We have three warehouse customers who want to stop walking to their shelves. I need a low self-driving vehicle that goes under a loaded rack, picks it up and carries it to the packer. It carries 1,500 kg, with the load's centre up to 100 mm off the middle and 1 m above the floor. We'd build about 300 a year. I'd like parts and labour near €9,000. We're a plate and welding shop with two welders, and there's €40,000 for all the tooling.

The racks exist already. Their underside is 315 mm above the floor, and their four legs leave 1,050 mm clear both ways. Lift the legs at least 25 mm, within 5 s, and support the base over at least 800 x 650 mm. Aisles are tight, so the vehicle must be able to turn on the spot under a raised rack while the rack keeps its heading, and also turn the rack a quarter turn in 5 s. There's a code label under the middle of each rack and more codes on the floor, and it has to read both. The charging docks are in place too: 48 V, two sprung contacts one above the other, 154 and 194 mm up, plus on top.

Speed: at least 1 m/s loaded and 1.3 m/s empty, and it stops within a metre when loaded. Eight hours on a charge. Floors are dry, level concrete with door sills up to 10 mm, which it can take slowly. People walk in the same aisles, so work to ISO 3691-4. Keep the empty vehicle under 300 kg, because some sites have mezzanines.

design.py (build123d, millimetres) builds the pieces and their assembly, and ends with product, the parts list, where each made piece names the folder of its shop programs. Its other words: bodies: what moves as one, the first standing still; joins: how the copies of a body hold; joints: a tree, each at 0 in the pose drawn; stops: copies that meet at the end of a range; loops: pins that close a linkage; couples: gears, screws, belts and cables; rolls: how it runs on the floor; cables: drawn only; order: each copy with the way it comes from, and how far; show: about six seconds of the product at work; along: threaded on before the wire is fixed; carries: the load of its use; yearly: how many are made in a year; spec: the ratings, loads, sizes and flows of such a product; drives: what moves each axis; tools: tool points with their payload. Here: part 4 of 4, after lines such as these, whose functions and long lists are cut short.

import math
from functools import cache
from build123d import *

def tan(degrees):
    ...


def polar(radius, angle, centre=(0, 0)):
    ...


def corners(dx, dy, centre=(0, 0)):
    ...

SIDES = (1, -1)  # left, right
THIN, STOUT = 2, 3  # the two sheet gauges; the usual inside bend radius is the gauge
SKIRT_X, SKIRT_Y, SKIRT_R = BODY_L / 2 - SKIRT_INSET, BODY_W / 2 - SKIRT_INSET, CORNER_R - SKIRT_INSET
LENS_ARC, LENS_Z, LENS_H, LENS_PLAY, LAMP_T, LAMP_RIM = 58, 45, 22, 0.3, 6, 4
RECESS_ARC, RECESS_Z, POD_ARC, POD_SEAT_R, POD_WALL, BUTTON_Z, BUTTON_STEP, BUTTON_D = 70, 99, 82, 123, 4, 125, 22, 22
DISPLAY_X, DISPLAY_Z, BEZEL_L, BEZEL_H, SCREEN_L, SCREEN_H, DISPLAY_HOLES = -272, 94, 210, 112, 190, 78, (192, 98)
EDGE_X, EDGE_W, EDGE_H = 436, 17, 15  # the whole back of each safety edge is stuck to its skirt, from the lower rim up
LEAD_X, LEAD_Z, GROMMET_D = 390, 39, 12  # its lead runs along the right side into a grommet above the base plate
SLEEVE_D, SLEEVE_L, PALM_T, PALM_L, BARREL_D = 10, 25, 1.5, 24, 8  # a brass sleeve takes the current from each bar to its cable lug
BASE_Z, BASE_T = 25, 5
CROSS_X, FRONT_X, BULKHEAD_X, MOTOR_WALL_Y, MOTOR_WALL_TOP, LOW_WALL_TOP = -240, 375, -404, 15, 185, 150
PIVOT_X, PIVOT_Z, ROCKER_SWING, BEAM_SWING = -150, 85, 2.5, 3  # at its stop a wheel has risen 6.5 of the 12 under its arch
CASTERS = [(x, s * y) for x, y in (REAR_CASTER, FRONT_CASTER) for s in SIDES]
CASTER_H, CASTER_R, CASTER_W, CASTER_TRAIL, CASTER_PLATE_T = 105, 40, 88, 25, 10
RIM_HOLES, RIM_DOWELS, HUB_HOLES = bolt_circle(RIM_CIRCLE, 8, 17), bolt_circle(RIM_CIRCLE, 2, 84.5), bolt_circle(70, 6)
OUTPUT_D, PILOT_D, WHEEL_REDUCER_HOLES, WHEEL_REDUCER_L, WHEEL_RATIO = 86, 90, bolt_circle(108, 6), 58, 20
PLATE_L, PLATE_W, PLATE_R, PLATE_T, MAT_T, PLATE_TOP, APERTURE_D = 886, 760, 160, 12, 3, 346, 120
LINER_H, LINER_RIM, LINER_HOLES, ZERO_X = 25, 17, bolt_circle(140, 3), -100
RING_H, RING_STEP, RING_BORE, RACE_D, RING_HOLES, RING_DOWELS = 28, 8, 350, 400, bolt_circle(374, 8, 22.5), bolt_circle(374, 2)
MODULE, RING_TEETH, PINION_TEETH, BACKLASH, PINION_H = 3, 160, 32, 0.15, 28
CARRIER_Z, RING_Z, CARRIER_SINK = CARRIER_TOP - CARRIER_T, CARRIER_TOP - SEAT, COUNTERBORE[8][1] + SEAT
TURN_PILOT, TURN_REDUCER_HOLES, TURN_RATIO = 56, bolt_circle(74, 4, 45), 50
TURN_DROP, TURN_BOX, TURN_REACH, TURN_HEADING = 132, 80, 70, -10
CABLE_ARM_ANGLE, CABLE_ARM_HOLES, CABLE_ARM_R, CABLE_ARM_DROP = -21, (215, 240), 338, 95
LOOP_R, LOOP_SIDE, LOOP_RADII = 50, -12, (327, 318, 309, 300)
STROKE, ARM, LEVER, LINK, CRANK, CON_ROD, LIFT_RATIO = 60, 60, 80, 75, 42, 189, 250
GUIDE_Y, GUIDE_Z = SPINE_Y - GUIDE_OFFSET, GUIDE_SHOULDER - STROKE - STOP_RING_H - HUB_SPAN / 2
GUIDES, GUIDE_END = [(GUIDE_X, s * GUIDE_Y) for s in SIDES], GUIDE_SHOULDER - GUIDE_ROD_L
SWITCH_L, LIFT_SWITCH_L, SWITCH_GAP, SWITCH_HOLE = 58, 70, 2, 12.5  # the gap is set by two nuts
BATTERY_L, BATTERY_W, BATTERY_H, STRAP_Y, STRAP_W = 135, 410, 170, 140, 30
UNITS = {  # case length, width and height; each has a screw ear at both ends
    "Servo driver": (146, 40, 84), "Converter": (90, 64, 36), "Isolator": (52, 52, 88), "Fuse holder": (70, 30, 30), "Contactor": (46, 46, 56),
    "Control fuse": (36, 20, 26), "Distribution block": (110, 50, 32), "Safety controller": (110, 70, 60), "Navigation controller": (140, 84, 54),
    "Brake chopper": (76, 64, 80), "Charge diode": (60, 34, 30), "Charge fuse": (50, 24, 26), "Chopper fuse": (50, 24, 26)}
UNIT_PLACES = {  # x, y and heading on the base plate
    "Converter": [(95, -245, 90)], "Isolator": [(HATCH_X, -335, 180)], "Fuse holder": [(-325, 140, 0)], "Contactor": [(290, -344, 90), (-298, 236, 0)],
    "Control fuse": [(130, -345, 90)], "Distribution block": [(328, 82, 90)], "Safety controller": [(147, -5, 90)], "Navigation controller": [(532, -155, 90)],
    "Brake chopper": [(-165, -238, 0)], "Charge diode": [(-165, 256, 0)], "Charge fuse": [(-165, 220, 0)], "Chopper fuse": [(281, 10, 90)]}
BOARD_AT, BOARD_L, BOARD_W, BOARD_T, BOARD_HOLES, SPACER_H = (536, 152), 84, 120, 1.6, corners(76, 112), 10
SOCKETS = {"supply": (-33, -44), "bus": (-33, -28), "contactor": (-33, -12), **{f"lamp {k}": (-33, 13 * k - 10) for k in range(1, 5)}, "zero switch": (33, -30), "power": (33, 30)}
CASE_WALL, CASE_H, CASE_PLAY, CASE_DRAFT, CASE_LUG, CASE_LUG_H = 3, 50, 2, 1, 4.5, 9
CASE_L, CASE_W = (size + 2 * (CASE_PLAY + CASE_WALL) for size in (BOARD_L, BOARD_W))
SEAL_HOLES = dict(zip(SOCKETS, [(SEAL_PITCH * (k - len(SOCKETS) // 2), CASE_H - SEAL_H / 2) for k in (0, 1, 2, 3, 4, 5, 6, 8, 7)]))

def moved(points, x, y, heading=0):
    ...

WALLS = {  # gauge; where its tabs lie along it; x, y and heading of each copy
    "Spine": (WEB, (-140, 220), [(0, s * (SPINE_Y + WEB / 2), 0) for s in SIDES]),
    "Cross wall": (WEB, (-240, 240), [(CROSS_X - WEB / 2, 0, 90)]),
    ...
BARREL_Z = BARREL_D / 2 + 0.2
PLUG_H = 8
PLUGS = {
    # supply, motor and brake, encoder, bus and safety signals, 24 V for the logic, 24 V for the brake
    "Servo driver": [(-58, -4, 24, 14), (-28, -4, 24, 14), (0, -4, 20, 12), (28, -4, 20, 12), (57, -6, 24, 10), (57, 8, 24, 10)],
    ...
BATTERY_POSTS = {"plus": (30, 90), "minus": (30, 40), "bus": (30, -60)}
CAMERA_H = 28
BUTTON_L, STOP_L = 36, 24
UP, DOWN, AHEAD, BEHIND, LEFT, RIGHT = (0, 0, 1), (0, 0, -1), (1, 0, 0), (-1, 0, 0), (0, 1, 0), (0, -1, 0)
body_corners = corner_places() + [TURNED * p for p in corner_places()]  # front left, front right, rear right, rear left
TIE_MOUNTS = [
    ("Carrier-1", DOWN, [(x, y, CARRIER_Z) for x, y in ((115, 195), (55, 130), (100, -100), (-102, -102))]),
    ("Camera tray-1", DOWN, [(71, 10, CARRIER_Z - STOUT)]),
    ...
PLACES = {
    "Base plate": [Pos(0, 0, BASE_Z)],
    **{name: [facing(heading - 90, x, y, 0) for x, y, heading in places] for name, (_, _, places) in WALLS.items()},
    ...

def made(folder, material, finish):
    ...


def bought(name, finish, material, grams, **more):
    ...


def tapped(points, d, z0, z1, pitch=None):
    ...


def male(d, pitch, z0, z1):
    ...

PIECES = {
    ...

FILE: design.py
    "Servo driver": bought("servo driver 48 V, 25 A, 70 A peak, CANopen, separate 24 V supplies for logic and brake, inrush limiter, safe torque off, brake and encoder outputs", "#2b4a78 paint", "aluminium", 550),
    "Converter": bought("DC-DC converter 48 V to 24 V 200 W, fused output", "aluminium", "aluminium", 350),
    "Isolator": bought("battery isolator switch 48 V 125 A", "#b3241c plastic", "PA6-GF30", 250),
    "Fuse holder": bought("main fuse 80 A 80 V in its holder", "black plastic", "PC-ABS", 90),
    "Contactor": bought("DC contactor 100 A 80 V, coil 24 V 4 W, with auxiliary contact", "black plastic", "PC-ABS", 300),
    "Control fuse": bought("blade fuse 10 A 58 V in its holder", "black plastic", "PC-ABS", 25),
    "Distribution block": bought("two-pole distribution block 125 A with four 40 A 58 V fuses", "#8a8f94 plastic", "PC-ABS", 240),
    "Safety controller": bought("two-channel safety controller with safe speed monitor, 24 inputs and timed 6 A relay outputs, 24 V 5 W", "#e0b400 plastic", "PC-ABS", 380),
    "Navigation controller": bought("navigation controller with inertial sensor and radio, 24 V 20 W", "#55595e paint", "aluminium", 800),
    "Brake chopper": bought("braking chopper 56 V with 0.7 ohm resistor, 3 kJ a stop, and thermostat with a break contact", "aluminium", "aluminium", 650),
    "Charge diode": bought("ideal diode module 80 V 50 A", "aluminium", "aluminium", 110),
    "Charge fuse": bought("charge fuse 40 A 80 V in its holder", "black plastic", "PC-ABS", 45),
    "Chopper fuse": bought("blade fuse 35 A 58 V in its holder", "black plastic", "PC-ABS", 40),
    "Speaker": bought("speaker 8 ohm 5 W", "black plastic", "steel", 140),
    "Unit screw": {"bought": "ISO4762 M4x8"},
    "Board case": made("board_case", "ABS", "#20262a plastic"),
    "Board spacer": bought("hexagon spacer M3 x 10, male and female", "brass", "brass", 2, threads=male(3, 0.5, 0, -CASE_WALL - BASE_T) + tapped([(0, 0)], 3, SPACER_H, SPACER_H - 7)),
    "IO board": made("io_board", "FR4", "green plastic"),
    "Board screw": {"bought": "ISO7380 M3x6"},
    "Lead seal": bought("split rubber grommet strip for nine 4 mm leads, 3 mm wall", "black rubber", "rubber EPDM", 10),
    "Board lid": made("board_lid", "PC", "clear"),
    "Lid screw": {"bought": "TAPPING 2.9x9.5"},
    "Tie mount": bought("self-adhesive cable tie mount 19 x 19", "black plastic", "PA6", 1),
    "Battery": bought("LiFePO4 battery pack 48 V 30 Ah with protection board (BMS), thermistors and switch input", "#27509b paint", "steel", 15000),
    "Battery strap": made("battery_strap", "steel DC01", "zinc steel"),
    "Strap pad": bought("self-adhesive sponge rubber pad 100 x 30 x 6", "black rubber", "foam", 3),
    "Strap screw, thread lock": {"bought": "ISO4762 M5x8"},
    "Front skirt": made("front_skirt", "steel DC01", "#20262a paint"),
    "Rear skirt": made("rear_skirt", "steel DC01", "#20262a paint"),
    "Cover nut": {"bought": "CLINCH M4"},
    "Cover pad": bought("self-adhesive sponge rubber pad 24 x 13 x 3", "black rubber", "foam", 0.2),
    "Hatch nut": {"bought": "CLINCH M3"},
    "Skirt foot": made("skirt_foot", "steel DC01", "#20262a paint"),
    "Skirt screw, thread lock": {"bought": "ISO7380 M5x8"},
    "Wheel arch": made("wheel_arch", "ABS", "white paint"),
    "Arch screw": {"bought": "TAPPING 3.5x9.5"},
    "Hatch": made("hatch", "steel DC01", "#20262a paint"),
    "Front hatch": made("front_hatch", "steel DC01", "#20262a paint"),
    "Hatch screw, thread lock": {"bought": "ISO7380 M3x6", "finish": "blackened steel"},
    "Display bezel": made("display_bezel", "steel DC01", "#20262a paint"),
    "Display": bought("touch panel 6 inch with five keys, 24 V 5 W", "#0e1a16 plastic", "glass", 420, threads=tapped(corners(*DISPLAY_HOLES), 4, 0, -6)),
    "Bezel screw": {"bought": "ISO7380 M4x10", "finish": "stainless steel"},
    "Left button pod": made("left_button_pod", "PA12", "#20262a plastic"),
    "Right button pod": made("right_button_pod", "PA12", "#20262a plastic"),
    "Pod insert": {"bought": "INSERT M4x6"},
    "Push button": bought("metal push button 22 mm, 24 V", "stainless steel", "stainless steel", 35, threads=male(BUTTON_D, 1, 0, -18)),
    "Power button": bought("latching metal push button 22 mm, two poles, 24 V", "stainless steel", "stainless steel", 38, threads=male(BUTTON_D, 1, 0, -18)),
    "Selector switch": bought("metal selector switch 22 mm, two positions, one make and one break contact, 24 V", "stainless steel", "stainless steel", 40, threads=male(BUTTON_D, 1, 0, -18)),
    "Charging socket": bought("flanged panel socket 22 mm, two poles 25 A 60 V and two pilot contacts, touch-proof", "chrome", "zinc", 45),
    "Socket screw": {"bought": "TAPPING 2.9x9.5"},
    "Stop cup": made("stop_cup", "PA12", "#20262a plastic"),
    "Emergency stop button": bought("emergency stop button 22 mm, short body, two break contacts, 24 V", "#b01820 plastic", "PC", 35, threads=male(BUTTON_D, 1, 0, -18)),
    "Button nut": bought("panel nut M22 x 1", "chrome", "brass", 5, threads=tapped([(0, 0)], BUTTON_D, 0, 4, 1)),
    "Light lens": made("light_lens", "PC", "#dfe6e4 plastic"),
    "LED module": bought("curved LED light module 24 V 2 W, red and green", "white plastic", "PC", 30),
    "Safety edge": bought("self-adhesive safety edge 15 x 17, two-wire switch strip with end resistor", "#1d1a1c rubber", "rubber EPDM", 220),
    "Contact bracket": made("contact_bracket", "steel DC01", "zinc steel"),
    "Bracket screw, thread lock": {"bought": "ISO7380 M5x8"},
    "Contact block": made("contact_block", "acetal (POM)", "black plastic"),
    "Block screw": {"bought": "ISO4762 M5x25"},
    "Block nut": {"bought": "ISO7040 M5"},
    "Charging bar": made("charging_bar", "brass C360", "brass"),
    "Bar screw": {"bought": "ISO10642 M4x16"},
    "Terminal screw": {"bought": "ISO10642 M6x40", "finish": "brass"},
    "Terminal sleeve": bought("brass spacer sleeve 6.2 x 10 x 25", "brass", "brass", 10),
    "Cable lug": bought("tube cable lug 10 mm2 M6, tinned", "zinc steel", "copper", 5),
    "Terminal nut": {"bought": "ISO7040 M6"},
    "Rear panel": made("rear_panel", "ABS", "white plastic"),
    "Front cover": made("front_cover", "ABS", "white paint"),
    "Rear cover": made("rear_cover", "ABS", "white paint"),
    "Seam strip": bought("rubber strip 35 x 2, self-adhesive along one edge", "#17181a rubber", "rubber EPDM", 12),
    "Nose washer": bought("large washer ISO 7093 M4", "stainless steel", "stainless steel", 0.8),
    "Cover screw": {"bought": "ISO7380 M4x10", "finish": "stainless steel"},
}


def of(name, *numbers):
    """The copies of a piece with these numbers, or all of them."""
    return [f"{name}-{n}" for n in numbers or range(1, len(PLACES[name]) + 1)]


def every(*names):
    return [copy for name in names for copy in of(name)]


def nth(name, k, size=1):
    """The k-th set of copies, counted from 1."""
    return of(name, *range((k - 1) * size + 1, k * size + 1))


def each(k, *names):
    return [f"{name}-{k}" for name in names]


def place_of(copy):
    name, _, number = copy.rpartition("-")
    return PLACES[name][int(number) - 1]


def axis_of(copy, sign=1):
    return [round(sign * v, 6) for v in place_of(copy).z_axis.direction]


def fork(k):
    return each(k, "Link pin", "Circlip", "Lock pin")


TIE_HOLDERS = dict(zip(of("Tie mount"), [holder for holder, _, points in TIE_MOUNTS for _ in points]))
CARRIER_TIES, FRAME_TIES = ([mount for mount, holder in TIE_HOLDERS.items() if (holder in every("Carrier", "Camera tray")) == moves] for moves in (True, False))
SIDE_NAMES = {1: "left", 2: "right"}
CASTER_NAMES = {1: "rear left", 2: "rear right", 3: "front left", 4: "front right"}
LINK_NAMES = {1: "front left", 2: "front right", 3: "rear left", 4: "rear right"}
caster_mount = lambda k: each(k, "Caster pad", "Caster plate") + nth("Caster screw", k, 4)
pivot_hub = lambda k: each(k, "Pivot boss") + nth("Pivot bush", k, 2)

BODIES = {"frame": of("Base plate"), "cross beam": of("Cross beam") + pivot_hub(3) + caster_mount(3) + caster_mount(4)}
for k, side in SIDE_NAMES.items():
    BODIES[f"{side} rocker"] = each(k, "Rocker", "Wheel reducer", "Servo stator") + pivot_hub(k) + caster_mount(k) + nth("Wheel reducer screw", k, 6) + nth("Servo screw", k, 4)
    BODIES[f"{side} wheel"] = each(k, "Tyre", "Wheel rim", "Wheel hub", "Wheel reducer output") + nth("Wheel screw", k, 14) + nth("Rim dowel", k, 2)
    BODIES[f"{side} rotor"] = each(k, "Servo rotor", "Wheel reducer input")
for k, name in CASTER_NAMES.items():
    BODIES[f"{name} caster fork"], BODIES[f"{name} caster wheels"] = each(k, "Caster fork"), each(k, "Caster wheels")
for k, name in LINK_NAMES.items():
    BODIES[f"{name} link"] = each(k, "Lift link") + of("Pin bush", k, k + 4)
BODIES.update({
    "lift rotor": of("Servo rotor", 3) + of("Lift reducer input"),
    "crank": every("Crank", "Lift reducer output", "Crank washer", "Crank screw, thread lock", "Crank circlip", "Rod bearing ball"),
    "connecting rod": every("Connecting rod", "Rod bearing race") + of("Pin bush", 11),
    "front bell crank": of("Torque tube", 1) + nth("Lift arm", 1, 4) + of("Front lever") + nth("Flanged bush", 1, 2) + fork(1) + fork(2) + fork(9),
    "rear bell crank": of("Torque tube", 2) + nth("Lift arm", 2, 4) + of("Rear lever") + nth("Flanged bush", 2, 2) + fork(3) + fork(4) + fork(10) + fork(11),
    "tie rod": of("Tie rod") + of("Pin bush", 9, 10),
    "carrier": every("Carrier", "Clevis", "Clevis screw", "Guide rod", "Guide screw", "Stop ring", "Turn reducer", "Turn reducer screw", "Turn servo stator", "Turn servo screw",
                     "Slewing inner ring", "Ring screw", "Ring guard", "Pinion guard", "Guard screw, thread lock", "Camera tray", "Cable arm", "Tray screw, thread lock")
    + CARRIER_TIES + of("End cap") + of("End screw", 4, 5) + of("Ring dowel", 1, 2)
    + each(1, "Camera", "Proximity switch") + nth("Switch nut", 1, 2) + nth("Camera screw, thread lock", 1, 4) + fork(5) + fork(6) + fork(7) + fork(8),
    "load plate": every("Load plate", "Plate mat", "Rating plate", "Aperture liner", "Liner screw, thread lock", "Zero mark screw, thread lock", "Plate screw, thread lock", "Slewing gear ring")
    + of("Ring dowel", 3, 4),
    "pinion": every("Pinion", "Pinion washer", "Pinion screw, thread lock", "Turn reducer output"),
    "turn rotor": every("Turn servo rotor", "Turn reducer input"),
})


def join(how, first, others):
    return [[first, other, how] for other in others]


# All welds are MAG fillet welds, save the spot welds of the skirts' feet. Every screw in a tapped hole in metal is set with medium thread lock, save those of the covers.
# The pod inserts are melted in, and the circlips are spread with pliers
JOINS = (join("weld", "Base plate-1", every(*WALLS, "Battery tray"))
         + join("weld", "Cross wall-1", every("Spine", "Tail wall", "Motor wall", "Pivot cheek")) + join("weld", "Front wall-1", every("Spine", "Beam stop"))
         + join("weld", "Strut-1", of("Spine")) + join("weld", "Front skirt-1", nth("Skirt foot", 1, 6)) + join("weld", "Rear skirt-1", nth("Skirt foot", 2, 6))
         + join("weld", "Bulkhead-1", every("Tail wall", "Motor wall")) + join("weld", "Cross beam-1", of("Pivot boss", 3) + of("Caster pad", 3, 4))
         + join("weld", "Torque tube-1", nth("Lift arm", 1, 4) + of("Front lever")) + join("weld", "Torque tube-2", nth("Lift arm", 2, 4) + of("Rear lever"))
         + join("press", "Connecting rod-1", ["Rod bearing race-1", "Pin bush-11"]) + join("press", "Tie rod-1", of("Pin bush", 9, 10))
         + join("snap", "Crank-1", of("Crank circlip")) + join("press", "Carrier-1", of("Ring dowel", 1, 2)) + join("press", "Load plate-1", of("Ring dowel", 3, 4))
         + join("glue", "Load plate-1", every("Plate mat", "Rating plate")) + join("glue", "Rear cover-1", of("Seam strip"))
         + join("glue", "Front skirt-1", every("Left button pod", "Right button pod") + of("LED module", 1, 2) + of("Safety edge", 1) + of("Cover pad")[:2])
         + join("glue", "Rear skirt-1", every("Stop cup", "Rear panel") + of("LED module", 3, 4) + of("Safety edge", 2) + of("Cover pad")[2:])
         + join("press", "Front skirt-1", of("Hatch nut") + of("Cover nut")[:2]) + join("press", "Rear skirt-1", of("Cover nut")[2:])
         + join("press", "Left button pod-1", of("Pod insert", 1)) + join("press", "Right button pod-1", of("Pod insert", 2)))
for k in SIDE_NAMES:
    JOINS += (join("weld", f"Pivot cheek-{k}", of("Rib", k)) + join("weld", f"Spine-{k}", each(k, "Rib", "Guide block")) + join("weld", f"Rocker-{k}", each(k, "Pivot boss", "Caster pad"))
              + join("overmould", f"Tyre-{k}", each(k, "Wheel rim")) + join("press", f"Wheel hub-{k}", nth("Rim dowel", k, 2))
              + join("press", f"Guide rod-{k}", of("Stop ring", k, k + 2)) + join("glue", f"Battery strap-{k}", each(k, "Strap pad")))
JOINS += [[holder, mount, "glue"] for mount, holder in TIE_HOLDERS.items()]
for bush, names in (("Pivot bush", ["Pivot boss"]), ("Flanged bush", ["Torque tube", "Guide block"])):
    for k, seat in enumerate(every(*names), 1):
        JOINS += join("press", seat, nth(bush, k, 2))
for k in range(1, 5):
    JOINS += join("press", f"Lift link-{k}", of("Pin bush", k, k + 4)) + join("glue", f"LED module-{k}", each(k, "Light lens"))
for k, cheek in enumerate(of("Lift arm", 2, 4, 6, 8) + of("Clevis") + ["Front lever-2", "Rear lever-2", "Rear lever-2"], 1):
    JOINS += [[*each(k, "Link pin", "Circlip"), "snap"], [f"Lock pin-{k}", cheek, "press"]]


def hinge(name, on, moves, at, axis, **more):
    return {"name": name, "type": "hinge", "on": on, "moves": moves, "at": list(at), "axis": list(axis), **more}


def origin(copy):
    return list(place_of(copy).position)


def loop(a, b, copy):
    return {"between": [a, b], "at": origin(copy), "axis": list(LEFT)}


JOINTS = [
    {"name": "lift", "type": "slide", "on": "frame", "moves": "carrier", "at": [*GUIDES[0], GUIDE_Z], "axis": list(UP), "range": [-STROKE, 0]},
    hinge("turntable", "carrier", "load plate", (0, 0, RING_Z + RING_H / 2), UP),
    hinge("pinion", "carrier", "pinion", origin("Pinion-1"), UP),
    hinge("turn rotor", "carrier", "turn rotor", origin("Turn servo rotor-1"), axis_of("Turn servo rotor-1")),
    hinge("crank", "frame", "crank", origin("Lift reducer-1"), LEFT),
    hinge("lift rotor", "frame", "lift rotor", origin("Servo rotor-3"), LEFT),
    hinge("big end", "crank", "connecting rod", origin("Connecting rod-1"), LEFT),
    hinge("front bell crank", "frame", "front bell crank", origin("Torque tube-1"), LEFT),
    hinge("rear bell crank", "frame", "rear bell crank", origin("Torque tube-2"), LEFT),
    hinge("tie rod", "rear bell crank", "tie rod", origin("Pin bush-10"), LEFT),
    hinge("cross beam", "frame", "cross beam", origin("Pivot boss-3"), AHEAD, range=[-BEAM_SWING, BEAM_SWING], holds_by="load"),  # a balance beam: the floor under its two casters sets it
]
LOOPS = [loop("connecting rod", "rear bell crank", "Pin bush-11"), loop("tie rod", "front bell crank", "Pin bush-9")]

STOPS = [{"joint": "lift", "at": -STROKE, "between": ["Stop ring-1", "Flanged bush-5"]}, {"joint": "lift", "at": 0, "between": ["Stop ring-3", "Flanged bush-6"]},
         *[{"joint": "cross beam", "at": -s * BEAM_SWING, "between": ["Cross beam-1", stop]} for s, stop in zip(SIDES, of("Beam stop"))]]
COUPLES = [
    {"follows": "pinion", "drive": "turntable", "ratio": -RING_TEETH / PINION_TEETH, "between": ["Pinion-1", "Slewing gear ring-1"]},
    {"follows": "turn rotor", "drive": "pinion", "ratio": TURN_RATIO, "between": ["Turn reducer input-1", "Turn reducer output-1"], "unit": True},
    {"follows": "lift rotor", "drive": "crank", "ratio": LIFT_RATIO, "between": ["Lift reducer input-1", "Lift reducer output-1"], "unit": True},
]
DRIVES = [
    {"joint": "lift", "by": ["Servo stator-3", "Servo rotor-3"], "rated": 18000, "peak": 30000, "speed": 25, "brake": True},
    {"joint": "turntable", "by": ["Turn servo stator-1", "Turn servo rotor-1"], "rated": 270, "peak": 700, "speed": 60, "brake": True},
]
for k, side in SIDE_NAMES.items():
    JOINTS += [hinge(f"{side} rocker", "frame", f"{side} rocker", origin(f"Pivot boss-{k}"), LEFT, range=[-ROCKER_SWING, ROCKER_SWING], holds_by="load"),
               hinge(f"{side} wheel", f"{side} rocker", f"{side} wheel", origin(f"Wheel reducer-{k}"), LEFT),
               hinge(f"{side} rotor", f"{side} rocker", f"{side} rotor", origin(f"Servo rotor-{k}"), LEFT)]
    STOPS += [{"joint": f"{side} rocker", "at": s * ROCKER_SWING, "between": [f"Rocker-{k}", "Cross wall-1"]} for s in SIDES]
    COUPLES.append({"follows": f"{side} rotor", "drive": f"{side} wheel", "ratio": WHEEL_RATIO, "between": each(k, "Wheel reducer input", "Wheel reducer output"), "unit": True})
    DRIVES.append({"joint": f"{side} wheel", "by": each(k, "Servo stator", "Servo rotor"), "rated": 56, "peak": 150, "speed": 960, "brake": True})
for k, name in CASTER_NAMES.items():
    JOINTS += [hinge(f"{name} swivel", f"{SIDE_NAMES[k]} rocker" if k in SIDE_NAMES else "cross beam", f"{name} caster fork", (*CASTERS[k - 1], CASTER_H - 5), UP),
               hinge(f"{name} caster", f"{name} caster fork", f"{name} caster wheels", origin(f"Caster wheels-{k}"), LEFT)]
for k, name in LINK_NAMES.items():
    JOINTS.append(hinge(f"{name} link", f"{name.split()[0]} bell crank", f"{name} link", origin(f"Pin bush-{k}"), LEFT))
    LOOPS.append(loop(f"{name} link", "carrier", f"Pin bush-{k + 4}"))


def put(copies, way=UP, travel=250):
    return [{"put": copies, "from": list(way), "travel": travel}]


def one_by_one(copies, way=UP, travel=250):
    return [step for copy in copies for step in put([copy], way, travel)]


def along_axis(copies, travel=40, sign=1, then=()):
    """Screws, pins and bushes go in along their own axes; those that share a direction go in one step. then: the further way out."""
    ways = {}
    for copy in copies:
        ways.setdefault(tuple(v + 0.0 for v in axis_of(copy, sign)), []).append(copy)
    if then:
        return [{"put": some, "path": [[travel * v for v in way], *map(list, then)]} for way, some in ways.items()]
    return [step for way, some in ways.items() for step in put(some, way, travel)]


def first(*copies):
    return [{"put": list(copies)}]


def group(name, steps, *path):
    """Built aside, then brought in; the path runs from its place outward."""
    way = {"path": [list(move) for move in path]} if len(path) > 1 else {"from": list(Vector(path[0]).normalized()), "travel": Vector(path[0]).length}
    return [{"group": name, "steps": steps}, {"put": [f"@{name}"], **way}]


def pinned(*numbers, then=()):
    return along_axis(of("Link pin", *numbers), 48, then=then) + along_axis(of("Circlip", *numbers), 6, -1)


def reducer_parts(name, k=1):
    return each(k, name, f"{name} output", f"{name} input")


def big_servo_on(k):
    return put(each(k, "Servo stator", "Servo rotor"), axis_of(f"Servo stator-{k}", -1), 40) + along_axis(nth("Servo screw", k, 4), 30)


def bushed(k, bush="Flanged bush"):
    return along_axis(nth(bush, k, 2), 30)


def shaft_in(k):
    return along_axis(each(k, "Lift shaft"), 380) + put(each(k, "Axle holder"), UP, 50) + along_axis(nth("Axle holder screw", k, 2), 20)


def capped(caps, *screws):
    return along_axis(caps, 15) + along_axis(of("End screw", *screws), 25)


def bell_crank(k, levers, *lever_pins):
    plates = sorted(nth("Lift arm", k, 4) + of(levers), key=lambda copy: abs(origin(copy)[1]))
    steps = first(f"Torque tube-{k}") + [step for copy in plates for step in put([copy], LEFT if origin(copy)[1] > 0 else RIGHT, 130)] + bushed(k)
    steps += along_axis(of("Lock pin", 2 * k - 1, 2 * k, *lever_pins), 12)
    for n in (2 * k - 1, 2 * k):
        steps += group(f"link {n}", first(f"Lift link-{n}") + along_axis(of("Pin bush", n, n + 4), 25), (0, 0, 80)) + pinned(n)
    return steps


def button_in(button, k):
    return along_axis([button], 45) + along_axis(of("Button nut", k), 35)


def stuck_on(at_height):
    return along_axis([mount for mount in FRAME_TIES if at_height(origin(mount)[2])], 5, then=[(0, 0, 250)])


def lights(*numbers):
    way = lambda k, sign: [round(sign * v, 6) for v in body_corners[k - 1].x_axis.direction]
    return [step for k in numbers for step in put(each(k, "LED module"), way(k, -1), 30) + put(each(k, "Light lens"), way(k, 1), 30)]


ORDER = first("Base plate-1") + one_by_one(every(*WALLS, "Strut", "Battery tray", "Guide block"))
ORDER += stuck_on(lambda z: z < LOW_WALL_TOP) + bushed(3) + bushed(4) + along_axis(of("Pivot shaft"), 15) + along_axis(of("Pivot screw"), 25)
for k in SIDE_NAMES:
    ORDER += group(f"rubbing pad {k}", first(f"Rubbing pad-{k}") + put(of("Rubbing pad nut", 2 * k - 1), BEHIND, 45), (40, 0, 0)) + along_axis(of("Rubbing pad nut", 2 * k), 20)
ORDER += group("lift drive", first(*reducer_parts("Lift reducer")) + big_servo_on(3), (0, -54, 0), (0, 0, 200)) + along_axis(of("Lift reducer screw"), 70, then=[(0, 0, 200)])
ORDER += [{"put": [copy], "path": [[0, 40, 0], [0, 0, 200]]} for copy in every("Crank", "Crank washer", "Crank screw, thread lock")]
ORDER += group("connecting rod", first("Connecting rod-1") + put(every("Rod bearing race", "Rod bearing ball"), LEFT, 30) + along_axis(of("Pin bush", 11), 25), (0, 26, 0), (0, 0, -20), (320, 0, 0), (0, 0, 220))
ORDER += along_axis(of("Crank circlip"), 6, -1)
ORDER += group("rear bell crank", bell_crank(2, "Rear lever", 10, 11), (0, 0, 250)) + shaft_in(2) + pinned(11, then=[(0, 0, 200)])
ORDER += group("tie rod", first("Tie rod-1") + along_axis(of("Pin bush", 9, 10), 25), (110, 0, 0), (0, 0, 200)) + pinned(10, then=[(110, 0, 0), (0, 0, 200)])
ORDER += group("front bell crank", bell_crank(1, "Front lever", 9), (0, 0, 250)) + shaft_in(1) + pinned(9, then=[(-50, 0, 0), (0, 0, 200)])
for k, s in zip(SIDE_NAMES, SIDES):
    ORDER += group(f"rocker {k}", first(f"Rocker-{k}") + along_axis(each(k, "Pivot boss")) + put(each(k, "Caster pad"), DOWN, 30) + bushed(k, "Pivot bush")
                   + put(reducer_parts("Wheel reducer", k), (0, -s, 0), 90) + along_axis(nth("Wheel reducer screw", k, 6)) + big_servo_on(k), (0, s * 330, 0))
ORDER += group("cross beam", first("Cross beam-1") + along_axis(of("Pivot boss", 3)) + put(of("Caster pad", 3, 4), DOWN, 30) + bushed(3, "Pivot bush"), (70, 0, 0), (0, 0, 200))
ORDER += capped(of("Pivot cap"), 1, 2, 3)
for k in CASTER_NAMES:
    ORDER += put(each(k, "Caster plate", "Caster fork", "Caster wheels"), DOWN, 120) + along_axis(nth("Caster screw", k, 4), 100)
for k in SIDE_NAMES:
    ORDER += group(f"guide {k}", first(f"Guide rod-{k}") + put(each(k, "Stop ring"), DOWN, 140), (0, 0, 120)) + put(each(k + 2, "Stop ring"), DOWN, 20) + capped(of("End cap", k), 3 + k)
ORDER += group("limit switches", first("Limit bracket-1") + along_axis(of("Lift switch"), 40, -1) + along_axis(of("Switch nut", 3, 4, 5, 6), 50), (0, 10, 0), (0, 0, 250)) + along_axis(of("Stand screw, thread lock", 9, 10))
ORDER += put(every("Crank guard", "Cable post")) + along_axis(of("Crank guard screw") + of("Stand screw, thread lock", 11, 12))
ORDER += group("floor camera", first("Sensor stand-1") + put(of("Camera", 2), DOWN, 80) + along_axis(nth("Camera screw, thread lock", 2, 4)), (0, 0, 250)) + along_axis(nth("Stand screw, thread lock", 1, 4))
ORDER += group("scanner", first("Scanner guard-1") + put(every("Scanner", "Scanner window", "Scanner cap"), AHEAD, 110) + put(of("Sensor stand", 2), DOWN, 30) + along_axis(of("Scanner screw")), (0, 0, 250))
ORDER += along_axis(nth("Stand screw, thread lock", 2, 4)) + put(of("Driver panel")) + along_axis(of("Panel screw")) + put(every("Servo driver", "Speaker", *UNIT_PLACES)) + along_axis(of("Unit screw"))
ORDER += put(of("Board case")) + put(of("Board spacer")) + put(of("IO board")) + along_axis(of("Board screw")) + put(of("Lead seal")) + put(of("Board lid")) + along_axis(of("Lid screw"))
ORDER += put(of("Battery"))
for k in SIDE_NAMES:
    ORDER += group(f"strap {k}", first(f"Battery strap-{k}") + put(each(k, "Strap pad"), DOWN, 20), (0, 0, 250))
ORDER += along_axis(of("Strap screw, thread lock")) + stuck_on(lambda z: z >= LOW_WALL_TOP)
ORDER += group("carrier", first("Carrier-1") + put(of("Ring dowel", 1, 2), UP, 30) + put(of("Clevis"), DOWN, 30) + along_axis(of("Clevis screw")) + along_axis(of("Lock pin", 5, 6, 7, 8), 12)
               + put(reducer_parts("Turn reducer"), DOWN, 60) + along_axis(of("Turn reducer screw")) + put(every("Turn servo stator", "Turn servo rotor"), axis_of("Turn servo stator-1", -1), 40) + along_axis(of("Turn servo screw"), 30)
               + put(every("Camera tray", "Cable arm"), DOWN, 30) + along_axis(of("Tray screw, thread lock")) + put(of("Camera", 1), UP, 40) + along_axis(nth("Camera screw, thread lock", 1, 4))
               + put(of("Proximity switch", 1), DOWN, 60) + along_axis(of("Switch nut", 1, 2), 60) + along_axis(CARRIER_TIES, 5), (0, 0, 250))
ORDER += pinned(5, 6, then=[(300, 0, 0)]) + pinned(7, 8, then=[(-300, 0, 0)]) + along_axis(of("Guide screw"))
ORDER += put(every("Slewing inner ring", "Slewing gear ring"), UP, 60) + along_axis(of("Ring screw"), 50)
ORDER += one_by_one(every("Pinion", "Pinion washer", "Pinion screw, thread lock", "Ring guard", "Pinion guard"), UP, 60) + along_axis(of("Guard screw, thread lock"), 15)
front_trim = (first("Front skirt-1") + put(nth("Skirt foot", 1, 6), DOWN, 40) + along_axis(of("Grommet", 1), 15) + along_axis(of("Hatch nut") + of("Cover nut")[:2], 10) + along_axis(of("Cover pad")[:2], 10) + lights(1, 2)
              + along_axis(every("Hatch", "Front hatch"), 20) + along_axis(of("Hatch screw, thread lock"), 20) + put(of("Safety edge", 1), AHEAD, 200))
pods = {"Left button pod-1": button_in("Power button-1", 1) + along_axis(of("Charging socket"), 45) + along_axis(of("Socket screw"), 20),
        "Right button pod-1": button_in("Push button-1", 2) + button_in("Selector switch-1", 3) + button_in("Emergency stop button-1", 4)}
for k, ((pod, fitted), s) in enumerate(zip(pods.items(), SIDES), 1):
    front_trim += group(f"pod {k}", first(pod) + along_axis(each(k, "Pod insert"), 15) + fitted, (-40, -s * 40, 0))
rear_trim = (first("Rear skirt-1") + put(nth("Skirt foot", 2, 6), DOWN, 40) + along_axis(of("Grommet", 2), 15) + along_axis(of("Cover nut")[2:], 10) + along_axis(of("Cover pad")[2:], 10) + lights(3, 4)
             + along_axis(of("Display"), 30, -1) + along_axis(of("Display bezel"), 20) + along_axis(of("Bezel screw"), 20)
             + along_axis(of("Stop cup"), 30, -1) + button_in("Emergency stop button-2", 5) + along_axis(of("Rear panel"), 20) + put(of("Safety edge", 2), BEHIND, 200))
ORDER += group("skirts", front_trim + along_axis(of("Wheel arch"), 30) + group("rear skirt", rear_trim, (-60, 0, 0)) + along_axis(of("Arch screw"), 20), (0, 0, 350)) + along_axis(of("Skirt screw, thread lock"))
ORDER += put(of("Contact bracket")) + along_axis(of("Bracket screw, thread lock"))
ORDER += group("contacts", first("Contact block-1") + along_axis(of("Charging bar"), 20) + along_axis(every("Bar screw", "Terminal screw"), 45)
               + one_by_one(every("Terminal sleeve", "Cable lug", "Terminal nut"), AHEAD, 40), (-60, 0, 0)) + along_axis(of("Block screw")) + along_axis(of("Block nut"), 14)
for k, s in zip(SIDE_NAMES, SIDES):
    hub_screws, rim_screws = nth("Wheel screw", k, 14)[:len(HUB_HOLES)], nth("Wheel screw", k, 14)[len(HUB_HOLES):]
    ORDER += group(f"hub {k}", first(f"Wheel hub-{k}") + along_axis(nth("Rim dowel", k, 2), 30), (0, s * 60, 0)) + along_axis(hub_screws)
    # the tyre is moulded on its rim
    ORDER += group(f"tyre {k}", first(f"Wheel rim-{k}") + [{"put": each(k, "Tyre"), "in_place": "poured"}], (0, s * 80, 0)) + along_axis(rim_screws)
ORDER += group("rear cover", first("Rear cover-1") + put(of("Seam strip"), DOWN, 60), (0, 0, 250)) + put(of("Front cover")) + put(of("Nose washer"), UP, 20) + along_axis(of("Cover screw"), 20)
ORDER += group("load plate", first("Load plate-1") + put(of("Ring dowel", 3, 4), DOWN, 30) + put(every("Plate mat", "Rating plate"), UP, 20) + put(of("Aperture liner"), DOWN, 30) + along_axis(every("Liner screw, thread lock", "Zero mark screw, thread lock")), (0, 0, 80))
ORDER += along_axis(of("Plate screw, thread lock"))


BEND = 4  # a fixed cable's bend radius in diameters
LOOP_TOP, LOOP_Z = CARRIER_Z - 14, 120  # the loop leaves the post at LOOP_Z, and the arm as much above as below it
TURN_RISE = LOOP_TOP - CARRIER_Z + TURN_DROP  # from the turntable motor's axis
RED, BLACK, GREY = "#b3241c rubber", "black rubber", "#55595e rubber"


def terminal(copy, *point):
    return tuple((place_of(copy) * Pos(point)).position)


def plug(copy, k, shift=0):
    """On a unit's k-th plug, shifted along its row of pins."""
    name = copy.rpartition("-")[0]
    x, y, length, width = PLUGS[name][k]
    return terminal(copy, x + shift * (length >= width), y + shift * (length < width), UNITS[name][2] + PLUG_H)


def post(name, side=1, shift=0):
    return terminal("Battery-1", BATTERY_POSTS[name][0] + side * 13, BATTERY_POSTS[name][1] + shift, BATTERY_H + 13)


def socket(name):
    """From the case's seal to the board: the leads fan out under the lid."""
    (x, y), (across, z) = SOCKETS[name], SEAL_HOLES[name]
    fan = [(across, 12 - CASE_W / 2, z)] if abs(across - x) > 1 else []
    return [terminal("Board case-1", *point) for point in (*fan, (x, y, z), (x, y, CASE_WALL + SPACER_H + BOARD_T + 1))]


def edge_lead(end):
    """From the right end of the front (1) or rear (-1) safety edge along the skirt, to its turn into the grommet."""
    return [(end * EDGE_X, -SKIRT_Y - EDGE_W / 2, BASE_Z + EDGE_H / 2), (end * LEAD_X, 2 - SKIRT_Y - EDGE_W, LEAD_Z)]


def on_motor(copy, *points):
    return [terminal(copy, *point) for point in points]


def lamp(k):
    """Its lead leaves at the end that is nearer to the vehicle's middle line."""
    return [terminal(f"LED module-{k}", *polar(SKIRT_R - inset, (-1) ** k * (LENS_ARC / 2 + angle)), LENS_Z + LENS_H / 2) for inset, angle in ((THIN + LAMP_T / 2, 3), (12, 13))]


def button(copy, shift=0, length=BUTTON_L):
    return [terminal(copy, shift, 0, -length - back) for back in (0, 22)]


def on_arm(r, across, z):
    return (*moved([(r, across)], 0, 0, CABLE_ARM_ANGLE)[0], z)


def down_the_web(k):
    """The k-th of the carrier's cables: they gather under the arm, one below the other, and turn down side by side."""
    r, z = LOOP_RADII[k], LOOP_TOP - 9 * k
    return [on_arm(180, LOOP_SIDE + 9 * (3 - k), LOOP_TOP), on_arm(250, LOOP_SIDE, z), on_arm(r, LOOP_SIDE, z), on_arm(r, LOOP_SIDE, LOOP_Z + STROKE / 2)]


def on_post(k):
    return on_arm(LOOP_RADII[k], LOOP_SIDE + 2 * LOOP_R, LOOP_Z)


def laid(body, d, route):
    """A cable's points on one body: it runs straight from corner to corner of its route."""
    points = [Vector(p) for p in route]
    ways = [(b - a).normalized() for a, b in zip(points, points[1:])]
    marks = [(points[0], ways[0])]
    for corner, before, after in zip(points[1:], ways, ways[1:]):
        setback = BEND * d * tan(before.get_angle(after) / 2)
        marks += [(corner - before * setback, before), (corner + after * setback, after)]
    marks.append((points[-1], ways[-1]))
    spaced = [marks[0], *[b for a, b in zip(marks, marks[1:-1]) if min((b[0] - a[0]).length, (b[0] - points[-1]).length) > BEND], marks[-1]]
    return [[body, [round(v, 1) for v in point], [round(v, 3) for v in way]] for point, way in spaced]


def cable(d, finish, *route, moving=None):
    """Tied to the chassis along its route. moving: a body and the route on it, from whose end the cable hangs free to the chassis."""
    return {"d": d, "finish": finish, "through": (laid(moving[0], d, moving[1:]) if moving else []) + laid("frame", d, route)}


# Rails
#   48 V, 80 A: battery > main fuse > isolator > drive contactor (1) > distribution block, 16 mm2; from there a 40 A fuse and 6 mm2 to each driver,
#   and a 35 A fuse and 6 mm2 to the chopper, which burns the braking energy (0.9 kJ laden) that a full or parted battery can't take.
#   A shorted chopper draws 69 A: its fuse blows, and its thermostat, in series with the drive contactor's coil, drops the rail
#   48 V, 30 A charging: bars > charge contactor (2) > diode > 40 A charge fuse > main fuse > battery; 10 mm2. It joins ahead of the isolator, so a charger
#   feeds nothing that is switched off. Behind the diode the bars and the socket are dead whatever the contactor does.
#   The socket joins at the diode and needs no coil: a hand-held 20 A charger wakes a flat battery
#   24 V, 8 A: a tap ahead of the drive contactor > 10 A control fuse > converter > the drivers' logic, safety controller,
#   navigation controller and IO board, which feed their own sensors
#   24 V, 2 x 1.5 A for the brakes: from the safety controller's two timed relay outputs to the drivers' brake supply; when they open, no driver can hold a brake off
# On and off: the power button works the battery's switch input, which opens its output once the controllers have shut down
# Drives: each motor has one cable for its phases and brake (22 A, 66 A peak; turntable 10 A, 30 A peak) and one for its encoder
#   driver 1 left wheel, driver 2 turntable, driver 3 right wheel, driver 4 lift; each switches its own brake, and stays awake with the contactor open
# Safety controller: both stop buttons, both safety edges, the scanner, the start button, the contactor's auxiliary contact and the wheels' speeds are
#   its inputs, and on two channels each the lift switches, the selector and the socket's pilot contacts. A plug in the socket holds torque off and brakes on.
#   A stop is of category 1: the drives brake under its watch, at 0.8 m/s2 laden (0.63 m from 1.0 m/s) and 1.2 empty, and only then do safe torque off and the brakes fall in;
#   a stop button or a missed ramp also drops the contactor. The two 5 N m brakes alone give 1.27 m/s2 laden, 0.39 m, where the floor grips.
#   Each driver's cable carries its CAN bus, safe torque off and speed
#   It holds the limits: 1.0 m/s and 0.5 m/s2, and 1.5 m/s only while the lift's bottom switch is made; 0.1 m/s astern, where only the edge guards;
#   sills are taken at 0.3 m/s, with a run and never from rest against one. With the selector on manual it lets the display jog the drives at 0.1 m/s and free the wheels' brakes
# Navigation controller: both cameras, display, speaker, battery management, and the CAN bus to safety controller and IO board
# IO board: power button, the turntable's zero switch and the charge contactor's auxiliary contact in; four lights and the charge contactor's coil out
# Sheathed cables carry both leads of what they feed. No part has a fan: the drivers pass their heat through their panels to the base plate.
# The four cables of the carrier's loop are of the kind made for energy chains, and bend at 8 diameters or more.
# Cable ties hold the harness to its mounts, to the cable arm and post, and round the edges of the walls; they are not drawn
CABLES = [
    # 48 V from the battery
    cable(8, RED, post("plus"), (-349, 90, 215), (-349, 205, 215), (-349, 205, 100), (-349, 140, 100), plug("Fuse holder-1", 0)),  # battery plus to fuse
    cable(8, BLACK, plug("Fuse holder-1", 1, -6), (-301, 134, 200), (-225, 134, 200), (-225, -165, 200), (55, -165, 200), (55, -230, 200), (220, -230, 200), (220, -335, 200),
          plug("Isolator-1", 0)),  # fuse to isolator, in a sleeve where it passes the cover's opening
    cable(8, BLACK, plug("Isolator-1", 1), (192, -335, 210), (192, -190, 210), (275, -190, 210), (275, -190, 145), (355, -190, 145), (355, -331, 145), (289, -331, 145),
          plug("Contactor-1", 1, -6)),  # isolator to drive contactor, sleeved too
    cable(8, RED, plug("Contactor-1", 0), (283, -357, 150), (390, -357, 150), (390, -180, 150), (390, -180, 85), (390, -80, 85), (390, -80, 165), (275, -80, 165),
          (275, 37, 165), (341, 37, 165), plug("Distribution block-1", 0, -45)),  # drive contactor to the plus row
    cable(8, BLACK, post("minus"), (-395, 40, 215), (-395, -25, 195), (-395, -90, 205), (-225, -90, 205), (-225, -90, 45), (250, -90, 45), (250, 36, 45), (250, 36, 110),
          (315, 36, 110), plug("Distribution block-1", 1, -46)),  # battery minus to the minus row
    cable(5, RED, plug("Distribution block-1", 0, -27), (341, 55, 155), (365, 5, 155), (365, -200, 155), (200, -200, 155), (164, -224, 155), plug("Servo driver-3", 0, -6)),  # right wheel driver, plus
    cable(5, BLACK, plug("Distribution block-1", 1, -20), (315, 62, 105), (355, 62, 105), (355, -165, 105), (135, -165, 105), (135, -224, 105), (135, -224, 165),
          (176, -224, 165), plug("Servo driver-3", 0, 6)),  # right wheel driver, minus
    cable(5, RED, plug("Distribution block-1", 0, -9), (341, 73, 127), (290, -5, 127), (230, -60, 65), (230, -160, 65), (150, -160, 65), (150, -200, 65), (140, -200, 155),
          (164, -276, 155), plug("Servo driver-4", 0, -6)),  # lift driver, plus
    cable(5, BLACK, plug("Distribution block-1", 1, -7), (315, 75, 120), (355, 75, 200), (355, -165, 200), (225, -165, 200), (176, -200, 200), (176, -276, 150),
          plug("Servo driver-4", 0, 6)),  # lift driver, minus
    cable(5, RED, plug("Distribution block-1", 0, 27), (341, 109, 110), (275, 190, 110), (80, 190, 110), (80, 190, 160), (80, 319, 160), (165, 319, 160),
          plug("Servo driver-2", 0, -6)),  # turntable driver, plus
    cable(5, BLACK, plug("Distribution block-1", 1, 19), (315, 101, 160), (315, 190, 160), (220, 190, 160), (220, 190, 210), (220, 319, 210), (177, 319, 210),
          plug("Servo driver-2", 0, 6)),  # turntable driver, minus
    cable(5, RED, plug("Distribution block-1", 0, 45), (341, 127, 200), (265, 127, 200), (265, 280, 200), (220, 315, 200), (165, 371, 155), plug("Servo driver-1", 0, -6)),  # left wheel driver, plus
    cable(5, BLACK, plug("Distribution block-1", 1, 32), (315, 114, 95), (295, 185, 95), (220, 185, 40), (220, 290, 40), (220, 290, 115), (177, 330, 150), (177, 371, 150),
          plug("Servo driver-1", 0, 6)),  # left wheel driver, minus
    cable(5, RED, plug("Distribution block-1", 0, 9), (341, 91, 160), (341, 26, 160), (341, 26, 85), (281, 26, 85), plug("Chopper fuse-1", 1)),  # plus row to the chopper fuse
    cable(5, RED, plug("Chopper fuse-1", 0), (281, -6, 100), (240, -41, 100), (240, -105, 40), (-174, -105, 40), (-174, -165, 40), (-174, -165, 140), (-174, -246, 140),
          plug("Brake chopper-1", 0, 7)),  # chopper, plus
    cable(5, BLACK, plug("Distribution block-1", 1, 6), (315, 88, 165), (390, 88, 165), (390, -145, 165), (305, -205, 165), (-65, -205, 165), (-65, -246, 165),
          (-188, -246, 165), plug("Brake chopper-1", 0, -7)),  # chopper, minus
    cable(4, RED, plug("Contactor-1", 1, 7), (276, -331, 110), (276, -390, 110), (276, -390, 40), (130, -390, 40), (130, -390, 80), (130, -356, 80), plug("Control fuse-1", 0)),  # tap to the control fuse
    cable(4, RED, plug("Control fuse-1", 1), (130, -334, 80), (107, -275, 95), plug("Converter-1", 0, -12)),  # converter, plus
    cable(4, BLACK, plug("Distribution block-1", 1, -33), (315, 49, 90), (355, 49, 90), (355, -165, 90), (135, -165, 90), (135, -240, 90), (83, -275, 90),
          plug("Converter-1", 0, 12)),  # converter, minus
    # charging
    cable(6, RED, terminal("Cable lug-1", PALM_L, 0, BARREL_Z), (-562, 243, 194), (-311, 243, 194), plug("Contactor-2", 0)),  # plus bar to charge contactor
    cable(6, RED, plug("Contactor-2", 1), (-285, 243, 140), (-285, 315, 140), (-184, 315, 140), (-184, 263, 140), plug("Charge diode-1", 0, 7)),  # charge contactor to diode
    cable(6, RED, plug("Charge diode-1", 1), (-146, 256, 145), (-146, 305, 145), (-95, 305, 145), (-95, 220, 145), (-149, 220, 145), plug("Charge fuse-1", 1)),  # diode to charge fuse
    cable(6, RED, plug("Charge fuse-1", 0), (-181, 220, 185), (-301, 220, 185), (-301, 146, 185), plug("Fuse holder-1", 1, 6)),  # charge fuse to the main fuse, ahead of the isolator
    cable(6, BLACK, terminal("Cable lug-2", PALM_L, 0, BARREL_Z), (-562, 50, 154), (-562, 50, 105), (-562, -15, 105), (-562, -15, 215), (-562, 40, 215), post("minus", -1)),  # minus bar to battery
    cable(5, RED, *button("Charging socket-1", 5), (481, 335, 55), (481, 400, 55), (120, 400, 55), (120, 315, 55), (70, 315, 55), (70, 249, 55), (70, 249, 165),
          (-184, 249, 165), plug("Charge diode-1", 0, -7)),  # socket, plus
    cable(5, BLACK, *button("Charging socket-1", -7), (492, 330, 45), (492, 370, 45), (325, 370, 45), (325, 190, 45), (275, 190, 45), (275, 162, 90), (315, 127, 90),
          plug("Distribution block-1", 1, 45)),  # socket, minus
    # motors with their brakes, and encoders
    cable(6, BLACK, on_post(1), (328, -32, 200), (255, -32, 200), (255, 270, 200), (201, 319, 165), plug("Servo driver-2", 1), moving=("carrier",
          *on_motor("Turn servo stator-1", (0, 37, -59), (0, 37, 10), (0, TURN_RISE, 10)), (165, 197, LOOP_TOP), (66, 197, LOOP_TOP), (66, -19, LOOP_TOP), *down_the_web(1))),  # turntable motor
    cable(5, BLACK, on_post(0), (337, -35, 210), (337, 165, 210), (229, 165, 210), (229, 319, 210), plug("Servo driver-2", 2), moving=("carrier",
          *on_motor("Turn servo stator-1", (-11, 37, -100), (-36, 37, -100), (-9, 37, 0), (-9, TURN_RISE, 0)), (171, 188, LOOP_TOP), (76, 188, LOOP_TOP), (76, -13, LOOP_TOP),
          *down_the_web(0))),  # turntable encoder
    cable(8, BLACK, (150, 371, 165), (201, 371, 165), plug("Servo driver-1", 1), moving=("left rocker", *on_motor("Servo stator-1", (0, 47, -89), (0, 52, 33), (-34, 52, 33)))),  # left wheel motor
    cable(5, BLACK, (40, 25, 115), (70, 25, 115), (70, 25, 40), (70, 155, 40), (335, 155, 40), (335, 155, 155), (335, 325, 155), (229, 325, 155), (229, 371, 155),
          plug("Servo driver-1", 2), moving=("left rocker", *on_motor("Servo stator-1", (0, 46, -152), (0, 46, -162)))),  # left wheel encoder
    cable(8, BLACK, (125, -190, 145), (185, -190, 145), (185, -190, 80), (265, -190, 80), (265, -190, 180), (265, -290, 180), (200, -290, 180), (200, -224, 180),
          plug("Servo driver-3", 1), moving=("right rocker", *on_motor("Servo stator-2", (0, 47, -89), (0, 47, -55), (34, 47, -55)))),  # right wheel motor
    cable(5, BLACK, (40, -25, 115), (65, -25, 115), (65, -155, 115), (65, -155, 195), (65, -224, 195), (228, -224, 195), plug("Servo driver-3", 2), moving=("right rocker",
          *on_motor("Servo stator-2", (0, 46, -152), (0, 46, -162)))),  # right wheel encoder
    cable(8, BLACK, terminal("Servo stator-3", 0, 52, -99), (-326, -242, 190), (-260, -242, 190), (-225, -276, 165), (200, -276, 165), plug("Servo driver-4", 1)),  # lift motor
    cable(5, BLACK, terminal("Servo stator-3", 0, 52, -142), (-326, -285, 190), (-326, -230, 190), (200, -230, 190), (228, -276, 190), plug("Servo driver-4", 2)),  # lift encoder
    # 24 V from the converter
    cable(4, BLACK, plug("Converter-1", 1, 22), (73, -215, 115), (130, -215, 115), (130, -120, 115), (169, -50, 115), plug("Safety controller-1", 0, -45)),  # safety controller, and through it the brakes
    cable(4, BLACK, plug("Converter-1", 1), (95, -215, 110), (130, -190, 110), (130, -155, 70), (390, -155, 70), (425, -155, 35), (485, -200, 35), (485, -200, 110),
          (558, -200, 110), plug("Navigation controller-1", 0, -45)),  # navigation controller
    cable(4, BLACK, plug("Converter-1", 1, 11), (84, -215, 100), (135, -240, 90), (135, -195, 45), (385, -195, 45), (385, -195, 80), (385, -90, 80), (385, -90, 40),
          (470, -90, 40), (470, -90, 72), (470, 50, 72), (504, 50, 72), *socket("supply")),  # IO board
    cable(4, BLACK, plug("Converter-1", 1, -22), (117, -215, 100), (170, -215, 165), (291, -215, 165), (291, -278, 165), plug("Servo driver-4", 4, 6)),  # lift driver's logic
    cable(4, BLACK, plug("Servo driver-4", 4, -6), (279, -278, 150), (285, -226, 150), plug("Servo driver-3", 4)),  # on to the right wheel driver
    cable(4, BLACK, plug("Converter-1", 1, -11), (106, -215, 95), (106, -180, 95), (165, -155, 55), (200, -145, 55), (200, 40, 55), (295, 40, 55), (295, 190, 55),
          (330, 190, 55), (330, 285, 55), (290, 285, 145), (280, 317, 145), plug("Servo driver-2", 4, -6)),  # turntable driver's logic
    cable(4, BLACK, plug("Servo driver-2", 4, 6), (292, 317, 145), (325, 337, 145), (286, 369, 145), plug("Servo driver-1", 4)),  # on to the left wheel driver
    # 24 V for the brakes, from the safety controller's relay outputs
    cable(4, BLACK, plug("Safety controller-1", 2, -45), (147, -50, 115), (190, -50, 115), (190, -50, 75), (190, -160, 75), (330, -160, 75), (330, -212, 140), (279, -212, 150),
          plug("Servo driver-3", 5, -6)),  # right wheel
    cable(4, BLACK, plug("Servo driver-3", 5, 6), (291, -212, 145), (325, -232, 145), (285, -264, 145), plug("Servo driver-4", 5)),  # on to the lift
    cable(4, BLACK, plug("Safety controller-1", 2, 45), (147, 40, 190), (350, 40, 190), (350, 40, 155), (350, 383, 155), (280, 383, 155), plug("Servo driver-1", 5, -6)),  # left wheel
    cable(4, BLACK, plug("Servo driver-1", 5, 6), (292, 383, 150), (286, 331, 150), plug("Servo driver-2", 5)),  # on to the turntable
    # data, from the navigation controller
    cable(5, BLACK, on_post(2), (320, -29, 175), (320, -70, 175), (385, -70, 175), (385, -70, 40), (528, -70, 40), (528, -70, 115), (528, -110, 115),
          plug("Navigation controller-1", 1, 45), moving=("carrier", terminal("Camera-1", 40, 0, CAMERA_H / 2), (62, 0, 291), (62, -42, 291), (100, -68, LOOP_TOP),
          *down_the_web(2))),  # shelf camera
    cable(4, GREY, plug("Navigation controller-1", 0, 15), (558, -140, 120), (480, -140, 120), (480, -140, 40), (385, -140, 40), (385, -140, 75), (205, -140, 75),
          (205, -35, 75), (205, -35, 115), (169, -35, 115), plug("Safety controller-1", 0, -30)),  # safety controller
    cable(4, GREY, plug("Navigation controller-1", 0, 45), (558, -110, 110), (558, -75, 110), (558, -75, 72), (558, 50, 72), (512, 50, 72), *socket("bus")),  # IO board
    cable(4, GREY, post("bus", 1, -7), (-260, -67, 215), (-260, -67, 180), (-260, -235, 180), (-65, -235, 180), (-65, -200, 180), (345, -200, 180), (345, -135, 180),
          (345, -135, 55), (400, -170, 55), (485, -170, 55), (485, -170, 110), (558, -170, 110), plug("Navigation controller-1", 0, -15)),  # battery management
    cable(5, GREY, terminal("Camera-2", 40, 0, CAMERA_H / 2), (0, -65, 90), (220, -65, 90), (255, -140, 50), (385, -140, 50), (385, -180, 50), (485, -180, 50), (485, -135, 50),
          (485, -135, 115), (528, -135, 115), plug("Navigation controller-1", 1, 20)),  # floor camera
    cable(5, GREY, terminal("Display-1", 3 - SCREEN_L / 2, 0, -15), (-385, -392, 94), (-385, -392, 45), (-385, -300, 45), (-200, -300, 45), (-200, -300, 150), (60, -300, 150),
          (60, -300, 45), (320, -300, 45), (320, -370, 45), (528, -370, 45), (528, -235, 45), (528, -235, 115), (528, -180, 115), plug("Navigation controller-1", 1, -25)),  # display
    cable(4, GREY, terminal("Speaker-1", 14, 0, 30), (-178, -50, 80), (55, -50, 80), (55, -150, 80), (55, -150, 40), (355, -150, 40), (365, -150, 75), (400, -110, 110),
          (528, -110, 110), (528, -157, 110), plug("Navigation controller-1", 1, -2)),  # speaker
    # safety controller
    cable(5, GREY, plug("Safety controller-1", 1, 45), (125, 40, 130), (55, 40, 130), (55, 160, 130), (55, 160, 205), (55, 330, 205), (180, 330, 205), (215, 371, 155),
          (257, 371, 155), plug("Servo driver-1", 3)),  # left wheel driver
    cable(5, GREY, plug("Safety controller-1", 1, 30), (125, 25, 125), (50, 25, 125), (50, 185, 125), (50, 185, 40), (257, 185, 40), (257, 275, 40), (257, 275, 150),
          (257, 319, 150), plug("Servo driver-2", 3)),  # turntable driver
    cable(5, GREY, plug("Safety controller-1", 1, -45), (125, -50, 135), (45, -50, 135), (45, -190, 135), (125, -190, 190), (256, -190, 190), (256, -265, 190), (256, -265, 150),
          (256, -224, 150), plug("Servo driver-3", 3)),  # right wheel driver
    cable(5, GREY, plug("Safety controller-1", 1, -30), (125, -35, 120), (85, -35, 120), (85, -55, 55), (150, -85, 55), (150, -320, 55), (185, -320, 150), (256, -276, 150),
          plug("Servo driver-4", 3)),  # lift driver
    cable(4, RED, plug("Safety controller-1", 2, -30), (147, -35, 115), (75, -50, 115), (75, -70, 150), (-35, -70, 150), (-35, -280, 150), (-151, -280, 150), (-151, -246, 150),
          plug("Brake chopper-1", 1, -6)),  # the drive contactor's coil current, to the chopper's thermostat
    cable(4, RED, plug("Brake chopper-1", 1, 6), (-139, -246, 155), (-139, -295, 155), (245, -295, 155), (280, -338, 118), (305, -338, 118), plug("Contactor-1", 2, 6)),  # on to the coil
    cable(4, GREY, plug("Contactor-1", 2, -6), (305, -350, 120), (305, -185, 120), (305, -185, 75), (147, -185, 75), (147, -80, 75), (147, -80, 120), (147, -20, 120),
          plug("Safety controller-1", 2, -15)),  # the coil's return, and the auxiliary contact
    cable(5, GREY, terminal("Scanner-1", 0, -53, 18), (515, -80, 128), (515, -80, 40), (400, -80, 40), (400, -80, 180), (400, 25, 180), (169, 25, 180),
          plug("Safety controller-1", 0, 30)),  # scanner
    cable(4, GREY, *button("Emergency stop button-1", 0, STOP_L), (514, -327, 50), (514, -365, 50), (325, -365, 50), (325, -195, 50), (265, -195, 50), (265, -195, 85),
          (255, -95, 85), (169, -95, 125), (169, -5, 125), plug("Safety controller-1", 0)),  # front stop
    cable(4, GREY, terminal("Emergency stop button-2", -10, 0, 3 - STOP_L), (-567, 215, 92), (-405, 215, 92), (-405, 215, 195), (-65, 215, 195), (-65, 25, 195), (-65, 25, 135),
          (147, 25, 135), plug("Safety controller-1", 2, 30)),  # rear stop
    cable(4, GREY, *button("Push button-1"), (485, -333, 55), (485, -370, 55), (320, -370, 55), (320, -160, 55), (205, -160, 55), (205, 10, 55), (205, 10, 115), (169, 10, 115),
          plug("Safety controller-1", 0, 15)),  # start button
    cable(4, GREY, *button("Selector switch-1"), (520, -365, 60), (325, -365, 60), (325, -155, 60), (190, -155, 60), (190, -5, 60), (190, -5, 130), (147, -5, 130),
          plug("Safety controller-1", 2)),  # selector, both contacts
    cable(4, GREY, *button("Charging socket-1", -1), (486, 350, 75), (486, 385, 40), (330, 385, 40), (330, 185, 40), (330, 185, 115), (135, 185, 115), (135, 95, 115),
          (169, 40, 115), plug("Safety controller-1", 0, 45)),  # the socket's pilot contacts
    cable(4, GREY, terminal("Lift switch-1", 0, 0, -LIFT_SWITCH_L), (100, -20, 127), (160, -20, 127), (160, -20, 160), (125, -20, 160), plug("Safety controller-1", 1, -15)),  # lift top switch, both channels
    cable(4, GREY, terminal("Lift switch-2", 0, 0, -LIFT_SWITCH_L), (100, 10, 67), (85, 10, 115), (125, 10, 115), plug("Safety controller-1", 1, 15)),  # lift bottom switch, both channels
    cable(4, BLACK, *edge_lead(1), (390, -375, 39), (325, -375, 39), (325, -375, 80), (325, -160, 80), (205, -160, 80), (205, -90, 80), (169, -55, 120), (169, -20, 120),
          plug("Safety controller-1", 0, -15)),  # front safety edge
    cable(4, BLACK, *edge_lead(-1), (-390, -305, 39), (-210, -305, 39), (-210, -305, 140), (-50, -305, 140), (-50, -5, 140), (125, -5, 140), plug("Safety controller-1", 1)),  # rear safety edge

    # IO board
    cable(4, BLACK, on_post(3), (312, -25, 170), (385, 50, 170), (385, 50, 40), (568, 50, 40), (568, 50, 72), *socket("zero switch"), moving=("carrier",
          terminal("Proximity switch-1", 0, 0, -SWITCH_L), (ZERO_X, 0, 233), (ZERO_X, -32, 233), (ZERO_X, -32, LOOP_TOP), (ZERO_X, -84, LOOP_TOP), (130, -84, LOOP_TOP),
          *down_the_web(3))),  # turntable zero switch
    cable(4, GREY, plug("Contactor-2", 2), (-298, 221, 155), (-298, 275, 155), (-65, 275, 155), (-65, 195, 155), (75, 195, 155), (75, 195, 50), (385, 195, 50), (440, 160, 50),
          (475, 65, 40), (520, 65, 72), *socket("contactor")),  # charge contactor: coil and auxiliary contact
    cable(4, GREY, *button("Power button-1", -5), (522, 65, 125), (560, 65, 125), (560, 65, 72), *socket("power")),  # power button
    cable(4, GREY, *button("Power button-1", 5), (483, 365, 80), (315, 365, 80), (315, 295, 40), (210, 295, 40), (210, 195, 40), (50, 195, 40), (50, 45, 40), (-230, 45, 40),
          (-230, 45, 150), (-230, -53, 150), (-265, -53, 150), (-265, -53, 215), post("bus", 1, 7)),  # its other pole, to the battery's switch input
    cable(4, GREY, *lamp(1), (528, 244, 120), (528, 65, 120), (528, 65, 72), *socket("lamp 1")),  # light 1
    cable(4, GREY, *lamp(2), (584, -240, 56), (584, 60, 56), (584, 60, 105), (536, 60, 105), (536, 60, 72), *socket("lamp 2")),  # light 2
    cable(4, GREY, *lamp(3), (-584, -225, 56), (-230, -225, 56), (-230, -190, 56), (-230, -190, 195), (45, -190, 195), (45, -190, 125), (175, -190, 125), (175, -190, 40),
          (330, -190, 40), (330, -365, 40), (515, -365, 40), (515, -250, 40), (580, -250, 40), (580, 65, 40), (544, 65, 40), (544, 65, 72), *socket("lamp 3")),  # light 3
    cable(4, GREY, *lamp(4), (-584, 220, 56), (-365, 220, 56), (-365, 185, 56), (-365, 185, 200), (50, 185, 200), (50, 185, 165), (355, 185, 165), (355, 95, 165),
          (390, 95, 165), (390, 95, 105), (440, 95, 105), (440, 55, 105), (552, 55, 105), (552, 55, 72), *socket("lamp 4")),  # light 4
]

PAYLOAD = 1500
product = {
    "name": "Latent lifting AGV (warehouse mobile robot), 1500 kg",
    "yearly": 300,
    "pieces": PIECES,
    "bodies": BODIES,
    "joins": JOINS,
    "joints": JOINTS,
    "loops": LOOPS,
    "stops": STOPS,
    "couples": COUPLES,
    "drives": DRIVES,
    "rolls": {"along": list(AHEAD), "wheels": [[f"{side} wheel", f"Tyre-{k}"] for k, side in SIDE_NAMES.items()] + [[f"{name} caster", f"Caster wheels-{k}"] for k, name in CASTER_NAMES.items()]},
    "tools": [{"on": "Load plate-1", "at": [0, 0, PLATE_TOP], "payload_kg": PAYLOAD}],
    "carries": [{"on": ["Plate mat-1"], "newtons": round(PAYLOAD * 9.81)}],
    "cables": CABLES,
    "order": ORDER,
    "show": [{"move": {"lift": -STROKE}, "seconds": 1}, {"move": {"roll": 400}, "seconds": 1.2}, {"move": {"lift": 0}, "seconds": 1.2},
             {"move": {"turntable": 180}, "seconds": 2}, {"move": {"roll": 0}, "seconds": 1.2}],
    # ip: each live part has its own case, but the body is open round the carrier and underneath
    "spec": {"size": [2 * (SKIRT_X + EDGE_W), 2 * (SKIRT_Y + EDGE_W), PLATE_TOP], "grams": 256000, "volts": 48, "watts": 170, "run_hours": 8, "ip": 20},
}
